# Driverless pallet stacker

**Who needs it, and why**
- A regional health authority is tendering for its central stores, which must refill racks at night without a driver.
- The product is a small driverless forklift that works at walking pace. We plan for 150 a year.
- Bids are scored on price and on ten years of spare parts.

**Load and lift**
- 1,200 kg, centred 600 mm ahead of the forks' upright faces, lifted 3,000 mm within 40 s.
- Pallets of 800 x 1,200 and 1,000 x 1,200 mm, entered from the short side. Many have boards closing the base all round.
- Forks must be exchangeable, to ISO 2328 class 2B.

**Where it must fit**
- Doors and pipes: 2,900 mm high. Under them the forks must still rise 1,600 mm.
- Gates: 1,650 mm wide. Goods lifts: 2,600 mm long.
- Empty mass: 1,500 kg at most.
- Dry indoor floors, level, with door sills up to 10 mm.

**Duty**
- At least 1.0 m/s with full load.
- 2.5 hours between charges, at 15 full lifts and 1 km of travel an hour.
- It charges itself at the authority's 24 V, 100 A docks.
- One person must be able to change the battery from the side, without lifting gear.
- Staff on foot must be able to take over and drive it by hand.
- Safety to ISO 3691-4.

**Cost**
- Works cost of 25,000 euros or less.

**Our shop**
- We build welded steel trucks. Our tumbler takes plates up to 300 mm long; longer edges are finished by hand.
- There is no money for large moulding tools.

# The design

**Where the load stands**

The payload weighs 11.8 kN. Forks for a 1,200 mm pallet reach 1,190 mm, so a 2,600 mm truck has 1,410 mm left for its body.

A counterbalanced truck would need its front axle about 150 mm behind the forks' backs. The load then tips it with 1,200 kg x 0.79 m = 948 kg·m. A 1,500 kg body with its mass at mid-length holds back only 1,500 x 0.555 = 833 kg·m. It falls over.

Support legs under the forks lose too, because closed pallet bases keep their wheels out. So two legs straddle the pallet. The load's centre lies 27 mm behind the pins of the load wheels, inside the wheelbase.

The legs are 1,130 mm apart. At the toes, the pins' screw heads leave 1,094 mm, enough for a 1,000 mm pallet. Over the outer screw heads the truck is 1,466 mm wide.

Each leg carries 5.9 kN of payload; I take 8 kN with the truck's share. Where the leg drops to 85 mm high, 608 mm behind the pin, that gives 4.9 kNm. A welded box of 10 mm S355 sides with 8 mm S235 top and sole sees about 50 MPa.

**Lifting under a low pipe**

A single-stage mast for 3,000 mm would stand about 3.6 m high. An ordinary two-stage mast raises its inner part half as far as the forks. At 1,600 mm of fork lift, a 2,620 mm mast would reach 3,420 mm. Both miss 2,900 mm.

I therefore split the lift. A 70 mm centre ram rises 950 mm and pulls the carriage up twice as far by two leaf chains: 1,900 mm with the mast still at 2,620 mm. Two 35 mm side rams then raise the inner mast 1,100 mm.

One pump feeds all three rams, and pressure sets their order. With about 167 kg of carriage and forks, the centre ram needs 7.0 MPa. The side rams also lift the inner mast and need 8.0 MPa, so they wait. The relief valve opens at 9.2 MPa. At 10.5 L/min the forks rise at about 91 mm/s.

The payload acts 856 mm ahead of the side rams, which puts 10.1 kNm into two inner channels. Each is 120 x 40 x 12 mm S355 with a modulus of 61.6 cm³, so the stress is 82 MPa. The inner mast stands 5 mm ahead of the outer one, and its foot clears the cross beam by that much.

**A driven wheel that keeps its grip**

One steered drive wheel stands between two castors. Fixed rigidly, it would lose the floor whenever the castors stood on a sill. It hangs on two parallel links instead, with 15 mm of travel each way. Two springs, pressed from 212 to 180 mm, give about 5.6 kN; with the drive unit's weight, some 6.6 kN reaches the floor.

- **Traction:** a 1.5 kW, 2,500 rpm motor gives 5.7 Nm. Two gear stages, together 24.9:1 and 94% efficient, make 133 Nm at the wheel. Rolling 2,500 kg at 2% resistance needs 56 Nm.
- **Steering:** 1.27 Nm x 50 x 5 x 0.8 gives about 250 Nm. Turning the standing wheel takes about 6.6 kN x 0.6 x 19 mm = 75 Nm, with a quarter of its width as the lever.
- **Load wheels:** each leg has a pair on a bogie that rocks 5°. Over 128 mm that is an 11 mm step.

**Battery and price**

Lithium would save mass, but the mass limit doesn't demand it and the cost aim speaks against it. I choose a 24 V, 210 Ah lead-acid battery of 195 kg. It stands on five rollers and slides out to the right once the lid and door are off and its plug and two bolts are out. Even two rollers alone would carry 98 kg each, against a rating of 160 kg.

An arm low on the left meets the dock. Its contacts stay dead until a contactor of their own closes there.

**Making 150 a year**

- **Frame, mast and carriage:** laser-cut plate, sawn tube and rolled channel, welded. Dry floors let painted mild steel serve, with S355 for the most loaded pieces. Where hands reach, small plates are tumbled and large ones get a 0.3 mm edge break by brush.
- **Hood:** 3.5 mm ABS, vacuum formed over one male tool, with draft toward the rear. An injection tool this size is ruled out. Steel of 1.5 mm would weigh 11.8 kg/m² against 3.7, and one person must lift it off.
- **Gear case:** sand-cast A356, with its face and bearing seat machined in one set-up.
- **Gears and shafts:** 42CrMo4; the teeth are hobbed and induction hardened.
- **Tiller head:** two identical PA6-GF30 mouldings from one small tool.
- **Bought:** forks, mast rollers, rams, castors, slewing ring, motors, scanners and controls, but for one small I/O board of our own. Catalogue parts help the ten-year spares promise.

**Seeing, stopping and taking over**

The navigation lidar scans about 2,290 mm above the floor, over people's heads. Three low scanners and a bumper edge watch the truck's surroundings. Those on the legs look about 330 mm above the floor, over a person lying down, and a lowered load blocks their view ahead. They must sit lower, and the load's front needs a sensor.

A stop opens four relay contacts. Two drop separate line contactors, one cuts the current that holds the spring-applied brake open, and one shuts a valve that holds the load. One welded contactor therefore cannot keep the drives alive.

The brake's 3.5 kN needs a friction of 0.53 under the wheel. A dusty floor can give less, which lengthens the stop, and someone could be hit. I therefore set the scanners' stopping fields from the longest stop measured with full load on a dusty floor. Wherever so long a field doesn't fit, the safety controller holds the truck to a lower speed, which costs time in narrow aisles.

A tiller steers by wire for manual work. Its arm frees the brake only when tilted between about 45° and 65° from its upright rest.

**Cables that move**

The traction motor's six leads pass through the slewing ring and are clamped on both sides of their free run. Fork looms hang in loops and follow the chains over the sheaves. The lidar's two leads run inside its tube hoop.

**Assembly and service**

The chassis, with legs and outer mast, is welded and painted. The drive unit is built on the bench, the chassis is lowered over it, and the links are pinned. Next come the side rams, the inner mast with its carriage, the forks, hydraulics, battery, tiller, posts and wired control box. The hood goes on last, with three screws. The drive wheel comes off with the gear case still shut.

**Check against the brief**

- Payload and 3,000 mm lift: the rams' stroke and force, the inner mast and the legs suffice by static calculation; weld fatigue at 15 lifts an hour must be worked out, and the whole truck is to be load tested.
- Lift time: met, 33 s.
- Pallets: met, 1,094 mm at the narrowest place.
- Exchangeable forks: met, class 2B.
- 1,600 mm under 2,900 mm: met, 1,900 mm under 2,620 mm.
- Gate: met, 1,466 mm. Length with a pallet: met, about 2,350 mm with the tiller up and about 2,575 mm with it down.
- Mass: about 1,300 kg estimated; to be weighed.
- Sills: 11 mm at the bogies and 15 mm at the drive wheel. From a standstill, a square 10 mm edge takes 8 kN x 0.75 = 6 kN, but the drive peaks at 3.3 kN: larger load wheels or ramps are needed; crossing to be tested.
- Speed: met, 1.2 m/s by gearing; slower where the full stopping field doesn't fit.
- Running time: lifts 530 Wh (160 A for 33 s each), travel and steering 470 Wh (85 A for 14 minutes), controls 220 Wh (9 A) an hour. From 4 kWh usable that is about 3.3 hours; to be tested.
- Dock charging: rated for 24 V and 100 A; the battery's maker must confirm that current; to be tested at a dock.
- Battery change and manual driving: provided, but a roller trolley to take the battery at 304 mm isn't in the model yet; to be tried with staff.
- ISO 3691-4: not met until the leg scanners sit lower, a sensor covers the load's front and the tiller has its catch; then to be tested, stability included. The stop with full load on a dusty floor is to be measured before release, and the stopping fields set from it.
- Cost: not costed; to be priced before the bid. Lead-acid, cut plate, the formed hood and catalogue parts serve it.
- Ten years of spares: open until suppliers commit to them.

Some weak spots stay open. The mast's channels hide part of the lidar's forward view, so navigation must be proved with them. An upright tiller meets the control box when swung about 37°, with the brake still on, and could trap a hand; it needs a catch against swinging while upright. The box's door opens fully only with the tiller down.

design.py (build123d, millimetres) builds the pieces and their assembly, and ends with product, the parts list, where each made piece names the folder of its shop programs. Its other words: bodies: what moves as one, the first standing still; joins: how the copies of a body hold; joints: a tree, each at 0 in the pose drawn; stops: copies that meet at the end of a range; loops: pins that close a linkage; couples: gears, screws, belts and cables; rolls: how it runs on the floor; springs: their two ends; cables: drawn only; order: each copy with the way it comes from, and how far; show: about six seconds of the product at work; along: threaded on before the wire is fixed; carries: the load of its use; yearly: how many are made in a year; spec: the ratings, loads, sizes and flows of such a product; drives: what moves each axis; tools: tool points with their payload. Part 1 of 6:

FILE: design.py
"""Driverless straddle stacker: 1,200 kg to 3,000 mm on a two-stage mast with full free lift.

z is up, +y points to the fork tips, y = 0 is the rear face of the hood. Frame plates are sketched in the truck's own
coordinates, so that one name places a hole in both pieces that a screw joins.
"""
import math
from functools import cache

from build123d import *


SIDES = (-1, 1)
LEFT, RIGHT, BACK, AHEAD, DOWN, UP = (-1, 0, 0), (1, 0, 0), (0, -1, 0), (0, 1, 0), (0, 0, -1), (0, 0, 1)
CLEAR = {3: 3.4, 4: 4.5, 5: 5.5, 6: 6.6, 8: 9, 10: 11, 12: 13.5, 16: 17.5}  # ISO 273, medium
PITCH = {3: 0.5, 4: 0.7, 5: 0.8, 6: 1, 8: 1.25, 10: 1.5, 12: 1.75, 16: 2}
PRESS = 0.01  # by which a bearing is tight in its seat, and an m6 dowel over its size
TIGHT = 0.02  # by which an outer ring that turns under its load is tight in its seat, N7
END_FLOAT = 0.4  # left behind the second bearing of a shaft
EDGE_BREAK = 0.3  # on the large plates that a hand meets; it is brushed on at the bench, as they don't fit the tumbler
FACING = 1  # comes off the slewing ring's two seats after welding
DOWEL_HOLE = {8: 7.98, 10: 9.98}  # undersize dowel reamers
WELD_HOLE = {5: 7, 6: 8}  # for the centring collar of a DIN 929 weld nut
PAYLOAD = 1200

# Hood
HOOD_HALF, HOOD_DEPTH, HOOD_LOW, HOOD_REAR_TOP, HOOD_TOP = 425, 265, 303, 822, 913
HOOD_WALL, HOOD_DRAFT, HOOD_CORNER, HOOD_EDGE, HOOD_BLEND = 3.5, 3, 70, 20, 12
BAND, BAND_Z, BAND_DIP, BAND_X, CREASE = 5, 741, 26, (115, 215), 20  # the proud band with its dipping lower edge
PANEL_HALF, PANEL_Z, PANEL_DEEP, PANEL_FADE = 235, 680, 6, 2.5
PLINTH_Y, PLINTH_Z, PLINTH_HALF, PLINTH_SPREAD, PLINTH_FLARE = 105, 904, 66, 37, 45
RECESS_X, RECESS_Y, RECESS_Z, RECESS_W, RECESS_FLARE = 277, 68, 837, 62, 45  # their floors run out to the rear, along the forming tool's pull
SCOOP_Y, SCOOP_Z, SCOOP_DEEP = (105, 135), (715, 795), 7
HOOD_SCREWS = [(-208, 325)]
HOOD_NOTCH = 92  # the tiller's neck stands in it, under the deck

# Body
HALF, PLATE = 410, 8  # over the side plates, and their thickness
SKIRT_HALF, SKIRT_LOW, SKIRT_TOP, SKIRT_CORNER = 425, 40, 300, 80
SKIRT_Y = BAND + HOOD_WALL - PLATE
ARCH_Y, ARCH_Z = (315, 345), 165
BODY_END, DECK_Z, DECK_T, DECK_Y = 750, 922, 10, 255
FLOOR_T, FLOOR_Y, WELL_HALF = 10, 215, 235
BULKHEAD_Y, BULKHEAD_T = 468, 12
FLOOR_WAY, FLOOR_WAY_D = (335, 265), 70  # hoses and looms go under the floor here
LEAD_X, LEAD_Z, LEAD_WAY_D, SMALL_WAY = 135, 887, 40, 12  # battery leads through the bulkhead, above the battery's way out, and the holes for sensor leads
RAIL_T, RAIL_HALF, RAIL_Z = 6, 290, (250, 345)
RAIL_SCREWS = [(x, 270) for x in (-256, -178, -137, 0, 137, 178, 256)]
GUIDE_Y, GUIDE_W, GUIDE_Z, GUIDE_SCREW_Z = 200, 26, (235, 335), 255
STAY_T, STAY_W, STAY_Y = 6, 40, 275
STAY_SCREWS = [(0, STAY_Y + 25), (0, STAY_Y + 45)]
EDGE_T, EDGE_TOP, EDGE_END, EDGE_LIP, EDGE_LEAD = 22, 84, 200, (3, 102), (285, 138)
EDGE_SCREWS = [(s * x, 93) for s in SIDES for x in (100, 175, 250)]
SKIRT_SCREWS = [(-270, 208), (170, 208), (-195, 122)]  # they blank tapped holes for accessories
COVER_T = 2
BAY_Y, BAY_TOP = (502, 722), 868  # the battery slides out through this window
BAY_DOOR_Y, BAY_DOOR_Z, HAND_HOLE = (484, 748), (304, 890), (625, 730)
BAY_SCREWS = [(y, z) for y in (493, 733) for z in (340, 600, 850)]
LID_END, LID_SCREWS = 714, [(y, 906) for y in (515, 685)]  # the lid ends short of the mesh guard, and lifts off past it
BAY_INLETS, BAY_VENTS = [(50 * (k - 5.5), 496) for k in range(12)], [(22 * k, 860) for k in range(-7, 8)]  # they let out the gas of charging
BATTERY_L, BATTERY_W, BATTERY_H, BATTERY_Y = 650, 200, 535, 612
BATTERY_SCREWS = [(350, BATTERY_Y + s * 60) for s in SIDES]
POLES, POLE_SIZE = [(LEAD_X, BATTERY_Y + 78), (-LEAD_X, BATTERY_Y + 48)], (36, 30, 22)  # plus and minus, under their covers
CONNECTOR, CONNECTOR_NOSE, CONTACT_PITCH, CONTACT_D = (66, 56, 26), 24, 25, 10  # each half of the battery connector
CONNECTOR_AT, CONNECTOR_HOLES, CONNECTOR_SHELF_T = (250, 543), [(-58, 0), (-32, 0)], 5  # where its halves meet
CONTACTS = [(s * CONTACT_PITCH / 2, 0) for s in SIDES]
BED_X, BED_D, BED_L, BED_RISE, BED_BAR_T = [120 * k for k in range(-2, 3)], 60, 174, 4, 10  # the rollers that the battery stands on
BED_Z = SKIRT_TOP + BED_RISE - BED_D / 2

# Cross beam, legs and wheels
BEAM, BEAM_WALL, BEAM_CORNER, BEAM_Y, BEAM_TOP = 120, 8, 12, 700, 245
LEG_IN, LEG_W, LEG_T, LEG_Y, LEG_LOW, LEG_TOP = 565, 150, 10, 690, 35, 120
LEG_X, LEG_SLOPE = LEG_IN + LEG_W / 2, (890, 1060)
TOE_Y, TOE_Z = (1570, 1800), (25, 132)
STRAP_X, STRAP_Y, STRAP_W, STRAP_T, STRAP_LOW = 450, 715, 30, 6, 36
LOAD_D, LOAD_W, LOAD_HUB = 100, 100, 70
BOGIE_Y, BOGIE_BASE, BOGIE_T, BOGIE_HALF, BOGIE_TOP, BOGIE_CORNER, SHIM_T = 1668, 128, 10, 85, 56, 15, 2  # each pair of load wheels rocks on one pin
BOGIE_X, LOAD_Y = LOAD_W / 2 + SHIM_T, [BOGIE_Y + s * BOGIE_BASE / 2 for s in SIDES]
PIN_D, PIN_PLAY, PIN_HOLE = 20, 0.04, 20.5
AXLE_L, BOGIE_PIN_L = 2 * (BOGIE_X + BOGIE_T), LEG_W + 2 * LEG_T
CASTER_X, CASTER_Y, CASTER_D, CASTER_W, CASTER_TRAIL = 340, 415, 125, 45, 35
CASTER_SEAT, CASTER_SEAT_T = (254, 150), 10  # inner edge and width
CASTER_HOLES = [(u * 52, v * 38) for u in SIDES for v in SIDES]

# Drive unit, about the steering axis
STEER_Y, WHEEL_D, WHEEL_W, WHEEL_HUB = 230, 230, 75, 186
FINAL_M, FINAL_TEETH, LAY_TEETH = 2, 70, 17
FIRST_M, FIRST_TEETH, MOTOR_TEETH = 1.5, 115, 19
RING_M, RING_TEETH, PINION_TEETH, BACKLASH = 3, 85, 17, 0.12
AXLE_Z = WHEEL_D / 2
LAY_Z = AXLE_Z + FINAL_M * (FINAL_TEETH + LAY_TEETH) / 2
MOTOR_Z = LAY_Z + FIRST_M * (FIRST_TEETH + MOTOR_TEETH) / 2
FORK_GAP, GEAR_PLATE_T, FAR_PLATE_T, FORK_HALF, FORK_R = 42, 25, 20, 95, 88
CASE_X = FORK_GAP + GEAR_PLATE_T  # the face that the gear case closes on
FINAL_X, FIRST_X, LAY_END = (70, 100), (114, 134), 150
SEAL_D, SEAL_BORE, SEAL_W = 55, 42, 7
ANVIL_WAY = 37  # behind the lay shaft's first bearing, so that an anvil backs its inner ring while the shaft is pressed in; a sealing cap shuts it
HUB_LAND, WHEEL_CAP_T = 50, 10  # the hub is clamped between the shaft's collar and the spacer's flange, both of this diameter
MOTOR_FLANGE, MOTOR_D, MOTOR_L, MOTOR_PILOT, BRAKE_L, ENCODER_L = 130, 120, 165, 60, 36, 22
BRAKE_D, ENCODER_D = 124, 56
TERMINAL_BOX, TERMINAL_BACK, GLAND_Y, GLAND_PITCH, GLAND_TOP = (44, 28, 70), 169, 74, 22, 30  # on the motor's rear side, its middle so far from the flange, outside the far plate
GLANDS = [(GLAND_Y, k * GLAND_PITCH - TERMINAL_BACK) for k in (1, 0, -1)]
ENCODER_PLUGS, BRAKE_PLUG, MOTOR_PLUG_TOP = [(-s * 9, -ENCODER_L / 2) for s in SIDES], (-BRAKE_D / 2 - 8, 11 - BRAKE_L), 42
MOTOR_HOLES = [(u * 51, v * 51) for u in SIDES for v in SIDES]
HANGER_T, HANGER_Y, HANGER_Z = 20, (MOTOR_FLANGE / 2 + 3, 108), (238, 362)  # the far plate is screwed to two hangers, above the wheel
HANGER_SCREWS, HANGER_DOWEL = [(88, z) for z in (258, 342)], (88, 300)
CASE_WALL, CASE_ROOM, CASE_FLANGE, CASE_DRAFT = 7, 72, 10, 2
SPOT_FACE_D, CASE_SEAT = 15, CASE_FLANGE - 1.5  # under the heads of the case's screws, DIN 974
CASE_LOBES = [(AXLE_Z, 77), (LAY_Z, 95), (MOTOR_Z, 42)]  # height and inside radius at the mouth
CASE_SCREWS = [(0, 363), *[(s * y, z) for s in SIDES for y, z in ((84, 66), (113, LAY_Z), (75, 297))]]
CASE_DOWELS, TOOLING_HOLES = [(s * 101, 138) for s in SIDES], [(-45, 170), (45, 170), (0, 210)]
CROWN_Z, CROWN_T, CROWN_D, SEAT_BORE = 380, 20 - FACING, 250, 90
RING_Z, RING_H, RING_STEP, RING_BORE, RING_RACE = CROWN_Z + CROWN_T, 32, 6, 110, 189
RING_OUTER_PCD, RING_INNER_PCD, RING_BOLTS = 222, 150, 8
TRUNK, LINK, PHASE, SIGNAL = 13, 11, 10, 5  # over single cores of 50, 35 and 25 mm2, and over a signal lead
RELIEF_D, RELIEF_T, RELIEF_WAY, RELIEF_SCREWS = 86, 20, (52, 76, 12), [(s * 35, 0) for s in SIDES]  # the strain reliefs at both ends of the motor leads' free run
RELIEF_HOLES = [(-22, PHASE), (-10, PHASE), (2, PHASE), (12, SIGNAL), (19, SIGNAL), (26, SIGNAL)]  # y and diameter
RELIEF_X, RELIEF_Z = -206, 775  # the one on the frame
CROWN_BOSS, CROWN_TOOLING = 180, [(-62, 0), (0, -62), (0, 62)]
CROWN_DOWELS, SEAT_DOWELS = ([(0, s * pcd / 2) for s in SIDES] for pcd in (RING_OUTER_PCD, RING_INNER_PCD))
SEAT_Z, SEAT_T, SEAT_HALF, SEAT_Y = RING_Z + RING_H + RING_STEP - FACING, 20, 212, (-214, 105)
SEAT_TOP = SEAT_Z + SEAT_T
PINION_Y, PINION_W, PINION_Z = -RING_M * (RING_TEETH + PINION_TEETH) / 2, 30, RING_Z + 2
SERVO_FLANGE, SERVO_PILOT, REDUCER_L, SERVO_L = 100, 80, 115, 135
SERVO_HOLES = [(u * 40, v * 40) for u in SIDES for v in SIDES]
HOME_R, HOME_ANGLE, VANE_R, VANE_SPAN = 143, 165, 152, 95  # the vane covers the home switch over the whole left lock, and leaves it at straight ahead

# Suspension: two parallel links and two springs
LINK_L, LINK_T, LINK_R, LINK_Z, LUG_Y, LUG_X = 120, 15, 25, (500, 600), 420, 100
LINK_X, BUSH_D, WEB_D, TRAVEL = LUG_X + LINK_T + 0.6, 23, 40, 15
LINK_PIN_L = 2 * (LINK_X + LINK_T + 0.5)
SPRING_X, SPRING_D, SPRING_WIRE, SPRING_COILS, SPRING_L, SPRING_FREE = 175, 65, 10, 7, 180, 212
ARM_Z, ARM_T, ARM_W = SEAT_TOP + SPRING_L, 15, 72

# Mast
MAST_Y, MAST_D, MAST_W, MAST_WALL, MAST_LOW = BEAM_Y + BEAM, 120, 40, 12, 35
MAST_TOP = 2620
OUTER_X, INNER_X, MAST_MID = 370, 327, MAST_Y + MAST_D / 2
STAGGER = 5  # the inner mast stands ahead of the outer one, so that its foot runs clear of the cross beam and its welds
INNER_Y, INNER_MID = MAST_Y + STAGGER, MAST_MID + STAGGER
TIE_T, TIE_H, TIE_Y, TIE_END, TIE_Z = 10, 150, 730, 900, (1255, 2468)
MAIN_LIFT, FREE_LIFT, RAISED = 1100, 1900, 460  # the forks stand RAISED above their lowest place
ROLLER_D, ROLLER_W, STUB_D, STUB_COLLAR, INNER_ROLLERS = 95, 24, 40, 6, (130, 1200)
SHELF_Z, SHELF_T, SILL_T, SILL_TOP = 45, 25, 12, 330
BAR_T, INNER_TIE_HALF, CHAIN_TIE_Z, INNER_TIE_H, LIFT_LUG_Z = 20, 305, 960, 100, 1540
SIDE_RAM_X, SIDE_RAM_Y, SIDE_RAM_D, SIDE_ROD_D, SIDE_RAM_LUG = 338, 785, 50, 35, 1300
RAM_D, ROD_D, RAM_TOP, CROSSHEAD_Z, RAM_LUG = 90, 70, 1290, 1345, 1030
GUSSET_X, GUSSET_T, GUSSET_H = 300, 15, 140
CHAIN_X, CHAIN_D, SHEAVE_R, SHEAVE_RIM, SHEAVE_W, LOOM_X = 87, 14, 45, 55, 46, 109
STUD_UP, STUD_DOWN, CLEVIS_H, STUD_PIN = 42, 46, 40, 40  # a chain anchor's thread from the top of its lug, and its cross pin; 27 of take-up
CROSSHEAD_D, CROSSHEAD_HALF, CROSSHEAD_FLAT, KEEPER_W, KEEPER_T = 60, 74, (26, 36), 30, 4  # the flat: from the axis, and half its length
SWITCH_L = 55  # of an M12 sensor
LIMIT_X, LIMIT_Z, FLAG_Z, FLAG_H = 240, (1317.5, 1367.5), 250, 55  # the flag still covers the slowing switch when it reaches the end switch
GUARD_HALF, GUARD_Z, GUARD_BAR, GUARD_BEND, UPRIGHT_W = 315, (920, 2080), 10, 50, 6  # the mesh's frame
MESH_WIRE, MESH_PITCH = 3, (102, 11)  # slots of 8, for which ISO 13857 asks 20 to the nearest moving part; here it is 35
MESH_X, MESH_FIX_Z, TAB_T = 335, (1090, 1342.5, 2010), 4
LOOP_X, HOSE_X, CLAMP_LIFT, CLAMP_REACH, CLAMP_H = 200, 155, 20, 16, 32  # where the moving looms and the hose are clamped
WALL_CLAMP_Z, TIE_CLAMP_Z = 905, CHAIN_TIE_Z + INNER_TIE_H / 2
LOOP_LOW = WALL_CLAMP_Z - MAIN_LIFT / 2 - SHEAVE_R - 20  # the loop rises half as far as the inner mast, and stays under its clamp
JUNCTION_AT, WIRE_BOX_AT, WIRE_AT = (835, 440), (835, 305), (-405, 975)
JUNCTION_EARS, JUNCTION_BOX, JUNCTION_PLUG = [(s * 32, 0) for s in SIDES], (50, 100, 58), 16

# Carriage and forks, from the underside of the forks; the plate and hooks are ISO 2328 class 2B
FORK_LOW, FORK_L, FORK_W, FORK_T, FORK_X, FORK_TIP, FORK_TAPER = 25, 1150, 100, 40, 230, 14, 650
FORK_Z = FORK_LOW + RAISED
APRON_Y, APRON_T, APRON_HALF, APRON_LOW, APRON_H, LIP = 985, 16, 356, 152, 407, 13
APRON_TOP, FORK_Y = APRON_LOW + APRON_H, APRON_Y + APRON_T
BAR_H, CARRIAGE_ROLLERS, HOOK = 80, (110, 530), 36
HOOK_ROOM = 10  # the carriage's sides step back above and below its bars, where the forks' hooks slide past
RAM_Y = (INNER_Y + APRON_Y - BAR_T) / 2  # midway between the two chain anchors
CARRIAGE_X = INNER_X - MAST_WALL - 1 - ROLLER_W - STUB_COLLAR
FORK_NOTCHES = [FORK_X + 50 * k for k in range(-3, 2)]  # 260 to 660 over the forks
FORK_STOPS = [(s * (APRON_HALF - 16), APRON_LOW + APRON_H / 2) for s in SIDES]  # two screw heads keep the forks from sliding off the ends
HEEL_R, FORK_END = 55, FORK_T + FORK_L
TIP_POCKET_W, TIP_POCKET_L, TIP_SEAT, TIP_SETBACK = 16, 170, FORK_T - 6, 30  # the sensor and its plug lie in a pocket under the tip, back from what the tip strikes
TIP_SENSOR, TIP_SCREWS, TIP_SCREW_SEAT = (12, 32, 8), [(0, -10), (0, -26)], 5.4
TIP_PLUG_D, TIP_PLUG = 10, (50, 110)  # M8 plug and socket to IEC 61076-2-104, their ends from the lens
GROOVE_W, GROOVE_DEEP, GROOVE_TOP = 5.4, 9, 105  # for the lead from that socket
PALLET_SENSOR_Z, CARRIAGE_BOX_X = 52, 190
STOP_BLOCK, STOP_GAP, STOP_SCREWS = (25, 60, 85), 10, (20, 65)  # the carriage's top stops, just past the end of the free lift
STOP_X, STOP_Z, INNER_TIE_Z = CARRIAGE_X - STOP_BLOCK[0] / 2, FORK_LOW + FREE_LIFT + CARRIAGE_ROLLERS[1] + 45 + STOP_GAP, MAST_TOP - INNER_TIE_H - 10

# Posts and control box
POST_Y, POST_D, POST_W, POST_WALL, POST_CORNER = 418, 100, 40, 3, 6  # the tube stands forward on its plate, clear of the tiller at full lock
POST_BACK, POST_LOW, POST_FOOT, POST_GUSSET = 315, 462, (300, 480), 590
POST_SCREWS = [(y, z) for y in (325, 452) for z in (500, 805, 865)]
CAP_T, POST_WAY = 6, (388, 24, 80)  # the slot that the looms climb through: x, width, length
BOX_SCREWS = [(385, y) for y in (303, 490, 570)]
BOX_HALF, FACE_HALF, BOX_Y, BOX_END, BOX_LOW, BOX_TOP = 420, 373, 200, 600, 1350, 1765
BOX_T, BOX_PLATE, BOX_ROUND, FACET, CHAMFER = 2, 4, 30, 30, 37
DOOR_X, DOOR_Z, DOOR_GAP, DOOR_PIN, LATCH_AT = (-245, 270), (1382, 1705), 2, 8, (225, 1540)
BEZEL_HALF, BEZEL_Z, BEZEL_T, BEZEL_RIM = (168, 197), (1400, 1680), 15, 14
BEZEL_SLOT, BEZEL_SLOT_X, BEZEL_SLOT_DEEP = (10, 80, 4), 133, 6
SCREEN_W, SCREEN_H, SCREEN_Z, SCREEN_RIM, SCREEN_FRAME = 218, 170, 1537, 18, 12
SCREEN_SCREWS = [(s * 145, SCREEN_Z + v) for s in SIDES for v in (-70, 70)]
BUTTON_HOLE = 22.3  # IEC 60947-5-1
BUTTONS = {"Reset button": (-280, 1598), "Start button": (-328, 1538), "Halt button": (-328, 1450), "Mode button": (-280, 1450),
           "Warning lamp": (318, 1694), "Power lamp": (318, 1641), "Key switch": (318, 1554), "Stop button": (318, 1468)}
SIDE_STOP, VENT_Y, VENT_Z, VENT_H, VENT_PITCH, VENTS = (420, 1465), 395, 1582, 115, 18, 9
BEACON_AT, BEACON_D, BEACON_H, LENS_THREAD, ANTENNA_AT, ANTENNA_H = (252, 275), 104, 165, 90, (322, 425), 165
HOOP_X, HOOP_Y, HOOP_Z, HOOP_D, HOOP_WALL, HOOP_BEND, FOOT_T = 182, 370, 2083, 50, 3, 100, 6
BEARER_W, BEARER_T = 70, 8
FOOT_HOLES = [(u * 20, v * 42) for u in SIDES for v in SIDES]
TABLE, TABLE_T, TABLE_Z, LEVEL_GAP = 184, 6, HOOP_Z + HOOP_D / 2, 16
LEVEL_SCREWS, LIDAR_Z = [(-82, 35), (82, 35), (0, -82)], TABLE_Z + 2 * TABLE_T + LEVEL_GAP
LIDAR_W, LIDAR_H, LIDAR_HEAD, LIDAR_WAY, GUARD_H = 140, 122, (104, 62), 24, 195
LIDAR_LEADS = [(-4.5, 5), (3.5, 7)]  # x and diameter of its supply lead and its network lead
LIDAR_HOLES = [(u * 50, v * 50) for u in SIDES for v in SIDES]
GUARD_POSTS = [(u * 78, v * 78) for u in SIDES for v in SIDES]

# Inside the box, on its back panel
BACK_HALF, BACK_Z, BACK_RIM = 365, (1360, 1745), 28
BACK_SCREWS = [(x, z) for x in (-351, -117, 117, 351) for z in (1374, 1731)]
DIN_Z, DIN_L = 1640, 560
DIN_SCREWS = [(x, DIN_Z) for x in (-265, 0, 265)]
MODULES = {"Safety controller": (-170, 135, 110), "Safety relay": (-60, 45, 110), "Network radio": (70, 60, 95), "Terminal strip": (185, 120, 50)}  # x, width, depth
COMPUTER_AT, COMPUTER = (-130, 1475), (210, 130, 65)
CONVERTER_AT, CONVERTER = (200, 1475), (120, 90, 40)
BOARD_AT, BOARD, BOARD_LIFT = (55, 1475), (120, 80, 1.6), 8
BOARD_HOLES = [(u * 55, v * 35) for u in SIDES for v in SIDES]
PANEL_PORTS = {name: (12 * (k - 3), 30) for k, name in enumerate(("Start button", "Halt button", "Mode button", "Beacon", "Horn", "Warning lamp", "Power lamp"))}
SUPPLY_PORT, CAN_PORT = (-38, -30), (20, -30)

# Power electrics and hydraulics under the hood
SINK_X, SINK_W, SINK_Z, SINK_T = -310, 176, (312, 900), 10
SINK_SCREWS = [(SINK_X + u * 70, z) for u in SIDES for z in (326, 886)]
DRIVER_AT, DRIVER = [(SINK_X, 415), (SINK_X, 570)], (166, 145, 60)
STEER_DRIVER_AT, STEER_DRIVER = (SINK_X, 705), (150, 100, 45)
CONTACTOR_AT, CONTACTOR = [(-358, 818), (-264, 818)], (76, 100, 70)
ROW_Z = 745  # the units on the bulkhead
CHARGE_CONTACTOR_AT, FUSE_AT, FUSE, SIGNAL_AT, SIGNAL_BOX = (-125, ROW_Z), (0, ROW_Z), (130, 100, 36), (115, ROW_Z), (90, 130, 50)
PUMP_X, PUMP_Y, PUMP_Z, MANIFOLD, PUMP_MOTOR = 315, 380, 610, (130, 70), (125, 205)
TANK, TANK_Y = (160, 185, 298), -8  # 8 litres inside; the three rams take 5.8
PUMP_SCREWS = [(PUMP_X + u * 75, PUMP_Z + z) for u in SIDES for z in (15, 55)]
PRESSURE_PORT, PRESSURE_L = (-55, -55), 55
LOWERING_AT, BLOCKING_AT, COIL_D, VALVE_L, CARTRIDGE_D, CARTRIDGE_L = (-45, 24), (-11, 47), 36, 55, 20, 28  # the two valves in the manifold's rear face
DISCONNECT_AT, DISCONNECT_STROKE = (LEAD_X, 318), 8

# Low scanners and the charging arm
BRACKET_T, BRACKET_H, BRACKET_WEB, BRACKET_ROOF, BRACKET_FOOT = 4, 125, 60, 110, (150, 90)
BRACKET_HOLES, SCANNER_HOLES, SCANNER_LEAD = [(s * 66, -60) for s in SIDES], [(s * 18, 48) for s in SIDES], 32
PLUG_D, PLUG_L, PLUG_WAY = 15, 26, 20  # M12 plug to IEC 61076-2-101: over its nut, its length behind the bracket, and its hole
REAR_SCANNER_Z, LEG_SCANNER = 90, (545, 785)
REAR_GUARD_Z, REAR_GUARD_T, REAR_GUARD_SCREWS = 86, 6, [(s * 43, z) for s in SIDES for z in (121, 176)]  # the rear scanner's guard has its own screws into the skirt
CHARGE_AT, CHARGE_TUBE, CHARGE_L, CHARGE_END_T = (380, 360), (120, 200, 4, 8), 190, 6  # the tube: width, height, wall, corner
CHARGE_WAY, CHARGE_WAY_D = (355, 368), 50
CHARGE_SCREWS = [(CHARGE_AT[0] + u * 76, z) for u in SIDES for z in (325, 435)]
BRUSH_SCREWS = [(u * 42, v * 82) for u in SIDES for v in SIDES]

# Tiller; on the arm, x is across, y runs up the arm from its pivot, z is square to both
TILLER_Y, BASE_D, BASE_H, DISC_D, DISC_T = 170, 170, 42, 120, 16
BASE_PCD, BASE_ANGLE = 144, 30  # its screws stand beside the cheeks, where a key reaches them
BASE_Z = DECK_Z + DECK_T
DISC_Z = BASE_Z + BASE_H + 2
NECK_D, NECK_L, SPINDLE_BORE = 86, 50, 25  # the base reaches through the deck, and the leads run down inside the spindle
SWIVEL_BEARINGS, SWIVEL_W, SWIVEL_STOP = (-NECK_L - 1, 26), 15, (72, -10)  # from the deck; the stop pins from the swivel axis
CRANK_R, CRANK_T, CRANK_FLAT, CRANK_SHIM, NUT_H = 45, 8, 18, 2.5, 11  # the crank of the centring spring
CRANK_Z = BASE_Z + SWIVEL_BEARINGS[0] - CRANK_SHIM - CRANK_T
SPRING_POST_D, POST_DROP, ANCHOR_Y = 12, 15, 420  # the spring's two posts
CENTRING_D, CENTRING_WIRE, CENTRING_COILS, CENTRING_FREE = 26, 3.2, 31, 140  # 150 N straight ahead and 300 N at full lock, which gives 13 Nm
CENTRING_L = ANCHOR_Y - TILLER_Y - CRANK_R - SPRING_POST_D
PIVOT_Z, PIVOT_D, LEAN, DRIVING, TILT = 1040, 16, 19, 55, 80  # tilt from upright: the middle of the driving band, and the lower stop
CHEEK_X, CHEEK_T, CHEEK_R, LUG_T, LUG_R, BUSH_FLANGE = 36.5, 12, 50, 6, 44, (24, 1)
TUBE_W, TUBE_H, TUBE_WALL, TUBE_CORNER, TUBE_Y = 100, 60, 3, 8, (55, 320)
KNUCKLE, KNUCKLE_T = [(2, 40), (22, 40), (44, TUBE_H / 2), (80, TUBE_H / 2)], 3  # it closes the arm down to the pivot
STRUT_R, STRUT_ANGLE, STRUT_Y, STRUT_EYE, TILT_PIN_L = 30, 240, 215, 12, 120
CAM_R, CAM_ANGLE, CAM_ROOT, CAM_LAND, CAM_PAST = 38, 15, 26, 20, 18  # the brake switch; the cam's root radius, its land, and how far its gaps run past the stops
HEAD_ROWS = [(245, 112, 71), (300, 138, 76), (360, 152, 84), (420, 130, 86), (458, 118, 82)]  # y, width, thickness
GRIP_PATH, GRIP = [(36, 406), (100, 406, 40), (182, 372, 28), (166, 295, 32), (36, 265)], 26
HEAD_WALL, HEAD_DRAFT, HEAD_SEAT, SHELL_SEAT = 3.5, 2, TUBE_H / 2 + 4, 7
HEAD_END_R, SHUT_OFF = HEAD_WALL + 2, 3  # the round of the end under the belly button; the lean of the tube's window, where the mould's halves shut on each other
SWITCH, SWITCH_Y, THROTTLE_Y, BELLY_SCREW_Y, BELLY_TOP = (80, 56), 334, 442, 471, 504
SWITCH_SCREWS, SWITCH_EAR = [(s * 47, y) for s in SIDES for y in (392, 426)], 4  # the switch unit's four ears
SWITCH_RIBS, RIB_STOP = (-32, 0, 32), (11, 14)  # the ribs that it lies on; length and height of their stops behind it
LIFT_BUTTON_Y, HORN_BUTTON_Y, HEAD_BUTTON_D = 374, 348, 16  # inside the grip loops, under the fingers
HEAD_SCREWS, SHELL_SCREWS = [(s * 22, 285) for s in SIDES], [(78, 406), (174, 333)]


def sin(degrees):
    return math.sin(math.radians(degrees))


def cos(degrees):
    return math.cos(math.radians(degrees))


def tan(degrees):
    return math.tan(math.radians(degrees))


def polar(radius, degrees, about=(0, 0)):
    return (about[0] + radius * cos(degrees), about[1] + radius * sin(degrees))


def bolt_circle(pcd, count):
    return [polar(pcd / 2, 360 * (k + 0.5) / count) for k in range(count)]


def base_screws():
    return [polar(BASE_PCD / 2, side + s * BASE_ANGLE) for side in (0, 180) for s in SIDES]


def shifted(spots, by):
    return [(u + by[0], v + by[1]) for u, v in spots]


def both(half):
    """A right half of an outline, from bottom to top, closed by its mirror image."""
    return half + [(-p[0], *p[1:]) for p in half[::-1] if p[0]]


def ear_holes(size):
    """The four fixing holes in the foot of an electric unit."""
    return [(u * (size[0] / 2 - 7), v * (size[1] / 2 - 7)) for u in SIDES for v in SIDES]


# Sketches and features that many pieces share

def outline(points, plane=Plane.XY):
    """A face through (u, v) corners; a third number rounds that corner."""
    with BuildSketch() as sketch:
        with BuildLine():
            Polyline(*[p[:2] for p in points], close=True)
        make_face()
        for u, v, radius in [p for p in points if len(p) > 2 and p[2]]:
            fillet(sketch.vertices().sort_by_distance((u, v, 0))[0], radius)
    face = sketch.sketch.face()
    return plane * (face if face.normal_at().Z > 0 else -face)


def rectangle(u0, u1, v0, v1, radius=0, plane=Plane.XY):
    return outline([(u0, v0, radius), (u1, v0, radius), (u1, v1, radius), (u0, v1, radius)], plane)


def centred(width, height, radius=0, at=(0, 0), plane=Plane.XY):
    return rectangle(at[0] - width / 2, at[0] + width / 2, at[1] - height / 2, at[1] + height / 2, radius, plane)


def tube_section(width, height, wall, radius):
    with BuildSketch() as sketch:
        RectangleRounded(width, height, radius)
        RectangleRounded(width - 2 * wall, height - 2 * wall, radius - wall, mode=Mode.SUBTRACT)
    return sketch.sketch


def strip(points, thickness, radius, plane=Plane.XY):
    """The section of bent sheet that lies to the left of a line, with bends of one inside radius."""
    ways = [(Vector(b) - Vector(a)).normalized() for a, b in zip(points, points[1:])]
    near, far = [], []
    for point, before, after in zip(points, ways[:1] + ways, ways + ways[-1:]):
        turn, mean = before.cross(after).Z, (before + after) / (1 + before.dot(after))
        radii = (0, 0) if abs(turn) < 1e-9 else (radius + thickness, radius) if turn > 0 else (radius, radius + thickness)
        near.append((*point, radii[0]))
        far.append((point[0] - mean.Y * thickness, point[1] + mean.X * thickness, radii[1]))
    return outline(near + far[::-1], plane)


def flange(root, start, end, thickness, angle, points):
    """Bends a flange up about root's x axis, at an inside radius of one thickness; root's y points out of the sheet."""
    axis = Axis(root.from_local_coords((0, 0, 2 * thickness)), root.x_dir)
    revolve(rectangle(start, end, 0, thickness, plane=Plane(root.origin, root.x_dir, -root.y_dir)), axis, angle)
    extrude(outline(points, root).rotate(axis, angle), thickness)


def block(x0, x1, y0, y1, z0, z1, mode=Mode.ADD):
    with Locations((x0, y0, z0)):
        Box(x1 - x0, y1 - y0, z1 - z0, align=Align.MIN, mode=mode)


def rod(diameter, start, end, spots=((0, 0),), plane=Plane.XY, mode=Mode.ADD):
    with Locations(*[plane.location * Pos(u, v, (start + end) / 2) for u, v in spots]):
        Cylinder(diameter / 2, abs(end - start), mode=mode)


def holes(diameter, spots=((0, 0),), start=-3000, end=3000, plane=Plane.XY):
    rod(diameter, start, end, spots, plane, Mode.SUBTRACT)


def pocket(face, depth):
    extrude(face, depth, mode=Mode.SUBTRACT)


def window(face):
    extrude(face, 900, both=True, mode=Mode.SUBTRACT)


def break_edges(sheet, thickness, size, spared=lambda middle: False):
    """Breaks the cut edges of a plate or bent sheet along both its faces, but for round holes and the edges spared. A size of 0 leaves them as the laser does."""
    normals = {}
    for face in sheet.faces():
        for edge in face.edges():
            normals.setdefault(edge, []).append(face.normal_at(edge @ 0.5))
    square = [edge for edge, ways in normals.items() if ways[0].get_angle(ways[-1]) > 45]
    if size:
        chamfer([edge for edge in square if not edge.is_closed and abs(edge.length - thickness) > 0.01 and not spared(edge @ 0.5)], size)


def chamfered(profile):
    """The (radius, z) corners of a turned profile; a third number breaks that corner."""
    points = []
    for before, (r, z, *size), after in zip(profile[-1:] + profile, profile, profile[1:] + profile[:1]):
        for other in (before, after) if size else ():
            step = size[0] / math.dist((r, z), other[:2])
            points.append((r + (other[0] - r) * step, z + (other[1] - z) * step))
        points += [] if size else [(r, z)]
    return points


def turn(profile):
    revolve(outline(chamfered(profile), Plane.XZ), Axis.Z)


def sleeve(bore, diameter, length, edge=0.3):
    return [(bore / 2, 0, edge), (diameter / 2, 0, edge), (diameter / 2, length, edge), (bore / 2, length, edge)]


def tapped_ends(thread, start, end):
    holes(thread, start=start, end=start + 2.5 * thread)
    holes(thread, start=end - 2.5 * thread, end=end)


def gear_outline(module, count):
    """Involute teeth of 20 degrees; the first tooth points along +x."""
    pitch = module * count / 2
    base, tip, root = pitch * cos(20), pitch + module, pitch - 1.25 * module

    def involute(angle):
        return math.tan(angle) - angle

    def half(r):
        return math.degrees((math.pi * module / 2 - BACKLASH) / (2 * pitch) + involute(math.radians(20)) - involute(math.acos(min(1, base / r))))

    foot, edges = max(base, root), []
    for k in range(count):
        a = 360 * k / count
        for s in SIDES:
            edges.append(Edge.make_three_point_arc(*[polar(r, a + s * half(r)) for r in (foot, (foot + tip) / 2, tip)]))
            if foot > root:
                edges.append(Edge.make_line(polar(root, a + s * half(foot)), polar(foot, a + s * half(foot))))
        edges.append(Edge.make_line(polar(tip, a - half(tip)), polar(tip, a + half(tip))))
        edges.append(Edge.make_line(polar(root, a + half(foot)), polar(root, a + 360 / count - half(foot))))
    return Face(Wire(edges))


def cut_teeth(module, count, start, end):
    gaps = Face(Wire.make_circle(module * (count / 2 + 2)), [gear_outline(module, count).outer_wire()])
    extrude(Plane.XY.offset(start) * gaps, end - start, dir=UP, mode=Mode.SUBTRACT)


KEYS = {20: (6, 6, 3.5, 2.8), 24: (8, 7, 4, 3.3), 35: (10, 8, 5, 3.3)}  # DIN 6885 by shaft: width, height, depth in shaft and in hub


def keyway(bore):
    width, _, _, depth = KEYS[bore]
    block(0, bore / 2 + depth, -width / 2, width / 2, -300, 300, Mode.SUBTRACT)


def key_outline(shaft, length, middle):
    width, _, depth, _ = KEYS[shaft]
    with BuildSketch(Plane.YZ.offset(shaft / 2 - depth)) as sketch:
        with Locations((0, middle)):
            SlotOverall(length, width, rotation=90)
    return sketch.sketch


# Chassis weldment

def make_skirt(edge=EDGE_BREAK):
    with BuildPart() as p:
        plan = [(-SKIRT_HALF, BODY_END), (-SKIRT_HALF, SKIRT_Y), (SKIRT_HALF, SKIRT_Y), (SKIRT_HALF, BODY_END)]
        extrude(strip(plan, PLATE, SKIRT_CORNER - PLATE, Plane.XY.offset(SKIRT_LOW)), SKIRT_TOP - SKIRT_LOW)
        window(outline([(ARCH_Y[0], SKIRT_LOW), (ARCH_Y[1], ARCH_Z, 15), (BEAM_Y, ARCH_Z), (BEAM_Y, BEAM_TOP), (MAST_Y, BEAM_TOP), (MAST_Y, 0), (ARCH_Y[0], 0)], Plane.YZ))
        break_edges(p.part, PLATE, edge)
        holes(CLEAR[6], RAIL_SCREWS, plane=Plane.XZ)
        holes(6, EDGE_SCREWS, plane=Plane.XZ)
        holes(5, SKIRT_SCREWS, plane=Plane.XZ)
        holes(8, REAR_GUARD_SCREWS, plane=Plane.XZ)
        holes(SMALL_WAY, shifted(SCANNER_HOLES, (0, REAR_SCANNER_Z)), plane=Plane.XZ)  # room for the heads of the scanner's screws
        holes(PLUG_WAY, [(0, REAR_SCANNER_Z + SCANNER_LEAD)], plane=Plane.XZ)
        holes(SMALL_WAY, [EDGE_LEAD], start=0, plane=Plane.YZ)
        holes(CLEAR[6], [(GUIDE_Y, GUIDE_SCREW_Z)], plane=Plane.YZ)
    return p.part


def make_floor():
    half = SKIRT_HALF - PLATE
    with BuildPart() as p:
        extrude(outline(both([(WELL_HALF, BULKHEAD_Y - 8, 30), (WELL_HALF, FLOOR_Y, 20), (half, FLOOR_Y), (half, BODY_END)])), FLOOR_T)
        holes(FLOOR_WAY_D, [(s * FLOOR_WAY[0], FLOOR_WAY[1]) for s in SIDES])
        holes(10, BATTERY_SCREWS)
        holes(26, BAY_INLETS)
        for x in BED_X:
            window(centred(BED_D - 4, BED_L - 2, 2, (x, BATTERY_Y)))
    return p.part


def make_bed_bar():
    with BuildPart() as p:
        extrude(rectangle(BED_X[0] - 40, BED_X[-1] + 40, BED_Z - 18, SKIRT_TOP - FLOOR_T), BED_BAR_T)
        holes(CLEAR[8], [(x, BED_Z) for x in BED_X])
    return p.part


def make_bed_roller():
    with BuildPart() as p:
        turn(sleeve(14.1, BED_D, BED_L - 8, 1))
    return p.part


def make_bed_spindle():
    with BuildPart() as p:
        rod(14, 0, BED_L)
        tapped_ends(8, 0, BED_L)
    return p.part


def make_battery_stop():  # it takes the battery's left end between two lead-ins; y = 0 on that end
    half = BATTERY_W / 2 + 1
    with BuildPart() as p:
        extrude(outline(both([(half + 20, -20, 5), (half + 20, 30), (half + 8, 30), (half, 14), (half, 0, 2)])), BAR_T)
    return p.part


def make_caster_seat():
    inner, width = CASTER_SEAT
    with BuildPart() as p:
        section = [(inner - CASTER_X, SKIRT_TOP - FLOOR_T - ARCH_Z), (inner - CASTER_X, 0), (SKIRT_HALF - PLATE - CASTER_X, 0)]
        extrude(strip(section, CASTER_SEAT_T, 12, Plane.XZ), width / 2, both=True)
        holes(10, CASTER_HOLES)
    return p.part


def make_bulkhead():
    with BuildPart() as p:
        extrude(rectangle(PLATE - HALF, HALF - PLATE, SKIRT_TOP, DECK_Z), BULKHEAD_T)
        holes(LEAD_WAY_D, [(s * LEAD_X, LEAD_Z) for s in SIDES])
        holes(8, SINK_SCREWS + PUMP_SCREWS)
        holes(5, ROW_SCREWS)
    return p.part


def make_front_wall(edge=EDGE_BREAK):
    with BuildPart() as p:
        extrude(rectangle(PLATE - HALF, HALF - PLATE, SKIRT_TOP, DECK_Z), PLATE)
        for spot in BAY_VENTS:
            window(centred(10, 100, 4, spot))
        break_edges(p.part, PLATE, edge)
        holes(5, [(s * (LOOP_X + CLAMP_REACH), WALL_CLAMP_Z) for s in SIDES])
    return p.part


def make_guard_ledge():  # it backs the lower edge of the mesh guard
    with BuildPart() as p:
        extrude(rectangle(-HALF, HALF, TIE_Y, BODY_END), PLATE)
    return p.part


def make_right_side(edge=EDGE_BREAK):
    with BuildPart() as p:
        extrude(outline([(DECK_Y + 15, SKIRT_TOP), (BAY_Y[0], SKIRT_TOP), (BAY_Y[0], BAY_TOP, 8), (BAY_Y[1], BAY_TOP, 8), (BAY_Y[1], SKIRT_TOP),
                         (BODY_END, SKIRT_TOP), (BODY_END, DECK_Z), (DECK_Y + 15, DECK_Z)]), PLATE)
        break_edges(p.part, PLATE, edge)
        holes(8, POST_SCREWS)
        holes(6, BAY_SCREWS + LID_SCREWS)
        holes(34, [(LUG_Y, z) for z in LINK_Z])  # the link pins go in through these, behind the post
    return p.part


def make_left_side(edge=EDGE_BREAK):
    with BuildPart() as p:
        add(make_right_side(edge))
        holes(8, CHARGE_SCREWS)
        holes(CHARGE_WAY_D, [CHARGE_WAY])
    return p.part


def post_way(side=1):
    return centred(POST_WAY[1], POST_WAY[2], 10, (side * POST_WAY[0], POST_Y))


def make_deck(edge=EDGE_BREAK):
    tongue = BASE_D / 2 + 5
    with BuildPart() as p:
        extrude(outline(both([(tongue - 15, TILLER_Y - tongue, 70), (tongue + 25, DECK_Y, 25), (HALF, DECK_Y, 5), (HALF, BULKHEAD_Y + BULKHEAD_T)])), DECK_T)
        holes(NECK_D + 1, [(0, TILLER_Y)])
        holes(6, shifted(base_screws(), (0, TILLER_Y)))
        holes(BUTTON_HOLE, [DISCONNECT_AT])
        for s in SIDES:
            window(post_way(s))
            holes(CLEAR[6], shifted(STAY_SCREWS, (s * RECESS_X, 0)))
        break_edges(p.part, DECK_T, edge)
    return p.part


def make_grommet(hole, wall, bore):  # z = 0 on one face of the wall
    lip = hole / 2 + min(2, (hole - bore) / 5)
    with BuildPart() as p:
        turn([(bore / 2, -2.5), (lip, -2.5, 1.5), (lip, 0), (hole / 2, 0), (hole / 2, wall), (lip, wall), (lip, wall + 2.5, 1.5), (bore / 2, wall + 2.5)])
    return p.part


def make_post_grommet():
    _, width, length = POST_WAY
    with BuildPart() as p:
        extrude(centred(width, length, 10), DECK_T)
        for z in (-2.5, DECK_T):
            extrude(centred(width + 4, length + 4, 12, plane=Plane.XY.offset(z)), 2.5)
        window(centred(width - 6, length - 6, 7))
    return p.part


def recess_floor(side=0):
    """The floor of a screw recess in the hood; it rises to the front by the draft."""
    return Plane((side * RECESS_X, RECESS_Y, RECESS_Z), RIGHT, (0, -sin(HOOD_DRAFT), cos(HOOD_DRAFT)))


def make_hood_stay():
    seat = recess_floor().offset(-HOOD_WALL)
    leg = [(y, seat.origin.Z + (y - seat.origin.Y) * tan(HOOD_DRAFT)) for y in (STAY_Y, RECESS_Y - 15)]
    with BuildPart() as p:
        extrude(strip([(STAY_SCREWS[-1][1] + 12, DECK_Z), (STAY_Y, DECK_Z), *leg], STAY_T, 8, Plane.YZ), STAY_W / 2, both=True)
        holes(6, STAY_SCREWS)
        holes(6, plane=seat)
    return p.part


def make_cross_beam():
    with BuildPart() as p:
        extrude(Plane.YZ * tube_section(BEAM, BEAM, BEAM_WALL, BEAM_CORNER), LEG_IN, both=True)
        holes(20.5, [(s * SIDE_RAM_X, SIDE_RAM_Y - BEAM_Y - BEAM / 2) for s in SIDES], start=0)  # the rams' spigots
    return p.part


LEG_BACK = [(LEG_Y, LEG_LOW), (LEG_Y, BEAM_TOP), (LEG_SLOPE[0], BEAM_TOP), (LEG_SLOPE[1], LEG_TOP), (TOE_Y[1] - LEG_T, LEG_TOP)]
BOGIE_PIVOT = [(BOGIE_Y, LOAD_D / 2)]


def make_leg_side(edge=EDGE_BREAK):
    with BuildPart() as p:
        back = [(*corner, radius) for corner, radius in zip(LEG_BACK, (0, 18, 18, 10, 0))]
        extrude(outline(back + [(TOE_Y[1] - LEG_T, TOE_Z[0]), (TOE_Y[0], TOE_Z[0]), (TOE_Y[0] - 30, LEG_LOW)]), LEG_T)
        break_edges(p.part, LEG_T, edge)
        holes(PIN_HOLE, BOGIE_PIVOT)
    return p.part


def make_leg_back(edge=EDGE_BREAK):
    end = [(LEG_BACK[-1][0] - 25, LEG_TOP)]
    with BuildPart() as p:
        extrude(strip(end + LEG_BACK[-2::-1], PLATE, 10, Plane.YZ), LEG_W / 2 - LEG_T, both=True)
        break_edges(p.part, PLATE, edge)
        holes(6, [(LEG_SCANNER[0] - v - LEG_X, LEG_SCANNER[1] + u) for u, v in BRACKET_HOLES], start=BEAM_TOP - 20)
    return p.part


def make_left_leg_back(edge=EDGE_BREAK):
    with BuildPart() as p:
        add(make_leg_back(edge).mirror(Plane.YZ))
    return p.part

def make_leg_sole():
    with BuildPart() as p:
        extrude(rectangle(LEG_T - LEG_W / 2, LEG_W / 2 - LEG_T, LEG_Y + PLATE, TOE_Y[0] - 30), PLATE)
    return p.part


def make_toe_cheek():
    with BuildPart() as p:
        extrude(rectangle(*TOE_Y, *TOE_Z, 5), LEG_T)
        holes(PIN_HOLE, BOGIE_PIVOT)
    return p.part


def make_toe_plate():
    with BuildPart() as p:
        extrude(rectangle(-LEG_W / 2, LEG_W / 2, *TOE_Z), LEG_T)
    return p.part


def make_leg_strap():
    with BuildPart() as p:
        extrude(strip([(STRAP_X, BEAM_TOP - BEAM), (STRAP_X, STRAP_LOW), (LEG_IN, STRAP_LOW)], STRAP_T, 8, Plane.XZ), STRAP_W / 2, both=True)
    return p.part


def make_link_lug():
    with BuildPart() as p:
        extrude(outline([(BULKHEAD_Y, LINK_Z[0] - 60), (BULKHEAD_Y, LINK_Z[1] + 60), (LUG_Y - 28, LINK_Z[1] + 25, 20), (LUG_Y - 28, LINK_Z[0] - 25, 20)]), LINK_T)
        holes(PIN_D, [(LUG_Y, z) for z in LINK_Z])
    return p.part


def make_spring_arm():
    with BuildPart() as p:
        extrude(outline(both([(ARM_W / 2, STEER_Y - 40, 20), (ARM_W / 2, BULKHEAD_Y)])), ARM_T)
        holes(30, [(0, STEER_Y)])
    return p.part


def make_spring_gusset():
    low = ARM_Z + ARM_T
    with BuildPart() as p:
        extrude(outline([(STEER_Y + 40, low), (BULKHEAD_Y, low), (BULKHEAD_Y, low + 110), (BULKHEAD_Y - 20, low + 110), (STEER_Y + 40, low + 15)]), TIE_T)
    return p.part


# Covers and guards

def dish(floor, depth, slope, radius):
    """A shape that flares from a flat floor at a slope, blended to it."""
    with BuildPart() as p:
        extrude(floor, depth, taper=slope - 90)
        fillet(p.faces().sort_by(Axis(floor.center(), floor.normal_at()))[0].edges(), radius)
    return p.part


@cache
def hood_body(inset, past):
    """The hood as a solid, inset from its outer face, and running past its open bottom and front."""
    far, low = HOOD_DEPTH + past, HOOD_LOW - past
    slope = math.degrees(math.atan2(HOOD_TOP - HOOD_REAR_TOP, HOOD_DEPTH))
    grow, blend = inset * tan(CREASE / 2), HOOD_BLEND + inset

    def side(y):
        return HOOD_HALF - inset + (y - HOOD_DEPTH) * tan(HOOD_DRAFT)

    with BuildPart() as p:
        extrude(outline(both([(side(inset), inset, HOOD_CORNER - inset), (side(far), far)]), Plane.XY.offset(low)), HOOD_TOP)
        split(bisect_by=Plane((0, 0, HOOD_REAR_TOP), RIGHT, (0, -sin(slope), cos(slope))).offset(-inset), keep=Keep.BOTTOM)
        fillet([e for e in p.faces().sort_by(Axis.Z)[-1].edges() if e.center().Y < far - 1], HOOD_EDGE - inset)
        below_band = both([(500, low - 50), (500, BAND_Z + grow), (BAND_X[1], BAND_Z + grow, 150 + grow), (BAND_X[0], BAND_Z - BAND_DIP + grow, 150 - grow)])
        add(dish(outline(below_band, Plane.XZ.offset(-BAND - inset)), 12, CREASE, blend), mode=Mode.SUBTRACT)
        panel = Plane((0, BAND + PANEL_DEEP, PANEL_Z), RIGHT, (0, -cos(PANEL_FADE), sin(PANEL_FADE))).offset(-inset)
        add(dish(outline(both([(PANEL_HALF + 35 + grow, -200), (PANEL_HALF + grow, grow, 60 + grow)]), panel), 12, CREASE, blend), mode=Mode.SUBTRACT)
        shrink = inset * tan((90 - PLINTH_FLARE) / 2)
        nose = PLINTH_HALF - shrink * tan(45 - PLINTH_SPREAD / 2)
        top = outline(both([(nose, shrink, 50 - shrink), (nose + (far + 20 - PLINTH_Y) * tan(PLINTH_SPREAD), far + 20 - PLINTH_Y + shrink)]),
                      Plane((0, PLINTH_Y, PLINTH_Z), RIGHT, (0, -sin(1), cos(1))).offset(-inset))
        add(dish(-top, 74, 90 - PLINTH_FLARE, HOOD_BLEND - inset))
        for s in SIDES:
            half = RECESS_W / 2 + inset * tan((90 - RECESS_FLARE) / 2)
            floor = both([(half + (half + RECESS_Y) * tan(2 * HOOD_DRAFT), -RECESS_Y), (half, half, half)])
            add(dish(outline(floor, recess_floor(s).offset(-inset)), 55, 90 - RECESS_FLARE, blend), mode=Mode.SUBTRACT)
            wall = Plane((s * (side(0) - SCOOP_DEEP), 0, 0), (sin(HOOD_DRAFT), s * cos(HOOD_DRAFT), 0), (s * cos(HOOD_DRAFT), -sin(HOOD_DRAFT), 0))
            (y0, y1), (z0, z1) = SCOOP_Y, SCOOP_Z
            scoop = [(0, z0 - 8 - grow), (s * (y0 + 0.7 * grow), z0 - grow, 15 + grow), (s * (y1 + 1.4 * grow), z1 + grow, 15 + grow), (0, z1 + 8 + grow)]
            add(dish(outline(scoop, wall), 12, CREASE, blend), mode=Mode.SUBTRACT)
        block(-500, 500, -10, far, low, 1000, Mode.INTERSECT)
        fillet(p.faces().sort_by(lambda face: len(face.inner_wires()))[-1].inner_wires().edges(), HOOD_BLEND - inset)
    return p.part


def hood_notch():
    return outline(both([(HOOD_NOTCH / 2, TILLER_Y - HOOD_NOTCH / 2, HOOD_NOTCH / 2 - 6), (HOOD_NOTCH / 2, HOOD_DEPTH + 40, 12)]), Plane.XY.offset(HOOD_TOP))


def make_hood():
    with BuildPart() as p:
        add(hood_body(0, 40))
        add(hood_body(HOOD_WALL, 60), mode=Mode.SUBTRACT)
        block(-500, 500, -10, HOOD_DEPTH, HOOD_LOW, 1000, Mode.INTERSECT)
        holes(8, [(s * RECESS_X, 0) for s in SIDES], start=-20, plane=recess_floor())
        holes(8, HOOD_SCREWS, plane=Plane.XZ)
        pocket(hood_notch(), -30)
    return p.part


def make_hood_rail(edge=EDGE_BREAK):
    with BuildPart() as p:
        extrude(rectangle(-RAIL_HALF, RAIL_HALF, *RAIL_Z, 8), RAIL_T)
        break_edges(p.part, RAIL_T, edge)
        holes(6, RAIL_SCREWS + HOOD_SCREWS)
    return p.part


def make_hood_guide():
    with BuildPart() as p:
        extrude(rectangle(GUIDE_Y - GUIDE_W / 2, GUIDE_Y + GUIDE_W / 2, *GUIDE_Z, 8), RAIL_T)
        holes(6, [(GUIDE_Y, GUIDE_SCREW_Z)])
    return p.part


def make_bay_door(edge=EDGE_BREAK):
    with BuildPart() as p:
        extrude(rectangle(*BAY_DOOR_Y, *BAY_DOOR_Z, 6), COVER_T)
        window(centred(80, 40, 15, HAND_HOLE))
        break_edges(p.part, COVER_T, edge)
        holes(CLEAR[6], BAY_SCREWS)
    return p.part


def make_battery_lid(edge=EDGE_BREAK):
    half, top, low = HALF + COVER_T, DECK_Z + 2 * COVER_T, BAY_DOOR_Z[1] + 2
    with BuildPart() as p:
        extrude(strip([(half, low), (half, top), (-half, top), (-half, low)], COVER_T, COVER_T, Plane.XZ.offset(-LID_END)), LID_END - BAY_DOOR_Y[0])
        break_edges(p.part, COVER_T, edge)
        holes(CLEAR[6], LID_SCREWS, plane=Plane.YZ)
    return p.part


def make_safety_edge():
    def plan(thickness):
        half, rear = SKIRT_HALF + thickness, SKIRT_Y - thickness
        return strip([(-half, EDGE_END), (-half, rear), (half, rear), (half, EDGE_END)], thickness, SKIRT_CORNER, Plane.XY.offset(SKIRT_LOW))

    with BuildPart() as p:
        extrude(plan(EDGE_T), EDGE_TOP - SKIRT_LOW)
        extrude(plan(EDGE_LIP[0]), EDGE_LIP[1] - SKIRT_LOW)
        block(-80, 80, -10, 10, EDGE_TOP, 200, Mode.SUBTRACT)
        holes(CLEAR[6], EDGE_SCREWS, plane=Plane.XZ)
    return p.part


def make_scanner_bracket():
    neck = 2.25 * BRACKET_T + 3
    with BuildPart() as p:
        section = [(-BRACKET_FOOT[1], 0), (0, 0), (0, BRACKET_H), (-BRACKET_ROOF, BRACKET_H)]
        extrude(strip(section, BRACKET_T, 1.25 * BRACKET_T, Plane.YZ), BRACKET_WEB / 2, both=True)
        extrude(rectangle(-BRACKET_FOOT[0] / 2, BRACKET_FOOT[0] / 2, -BRACKET_FOOT[1], -neck, 6), BRACKET_T)
        extrude(rectangle(-BRACKET_ROOF / 2, BRACKET_ROOF / 2, -BRACKET_ROOF, -neck, 6, Plane.XY.offset(BRACKET_H - BRACKET_T)), BRACKET_T)
        holes(CLEAR[6], BRACKET_HOLES)
        holes(CLEAR[5], SCANNER_HOLES, plane=Plane.XZ)
        holes(PLUG_WAY, [(0, SCANNER_LEAD)], plane=Plane.XZ)
    return p.part


def make_scanner_guard():  # a channel of full width: a knock or a foot goes into the skirt, and none of it through the scanner
    low, top = REAR_GUARD_Z, REAR_GUARD_Z + BRACKET_H
    with BuildPart() as p:
        section = [(-BRACKET_FOOT[1], low), (0, low), (0, top), (-BRACKET_ROOF, top)]
        extrude(strip(section, REAR_GUARD_T, 1.25 * REAR_GUARD_T, Plane.YZ), BRACKET_ROOF / 2, both=True)
        fillet(p.edges().filter_by(Axis.Z).filter_by_position(Axis.Y, -BRACKET_ROOF - 1, 1 - BRACKET_FOOT[1]), 6)
        holes(CLEAR[8], REAR_GUARD_SCREWS, plane=Plane.XZ)
        holes(CLEAR[5], shifted(SCANNER_HOLES, (0, REAR_SCANNER_Z)), plane=Plane.XZ)
        holes(PLUG_WAY, [(0, REAR_SCANNER_Z + SCANNER_LEAD)], plane=Plane.XZ)
    return p.part


def make_scanner():
    middle = -BRACKET_T - 33
    with BuildPart() as p:
        extrude(centred(66, 66, 5, (0, middle), Plane.XY.offset(10)), 52)
        with Locations((0, middle, 82)):
            Cone(27, 31, 40)
        rod(64, 102, 110, [(0, middle)])
        rod(PLUG_D, -PLUG_L, BRACKET_T, [(0, SCANNER_LEAD)], Plane.XZ)  # M12 plug, whose nut stands behind the wall
        holes(5, SCANNER_HOLES, 0, BRACKET_T + 12, Plane.XZ)
    return p.part


def make_charger_foot():
    with BuildPart() as p:
        extrude(rectangle(CHARGE_AT[0] - 95, CHARGE_AT[0] + 95, SKIRT_TOP + 2, POST_LOW - 2, 6), SKIRT_HALF - HALF)
        holes(CLEAR[8], CHARGE_SCREWS)
        holes(CHARGE_WAY_D + 8, [CHARGE_WAY])
    return p.part


def make_charger_arm():
    with BuildPart() as p:
        extrude(tube_section(*CHARGE_TUBE), CHARGE_L)
    return p.part
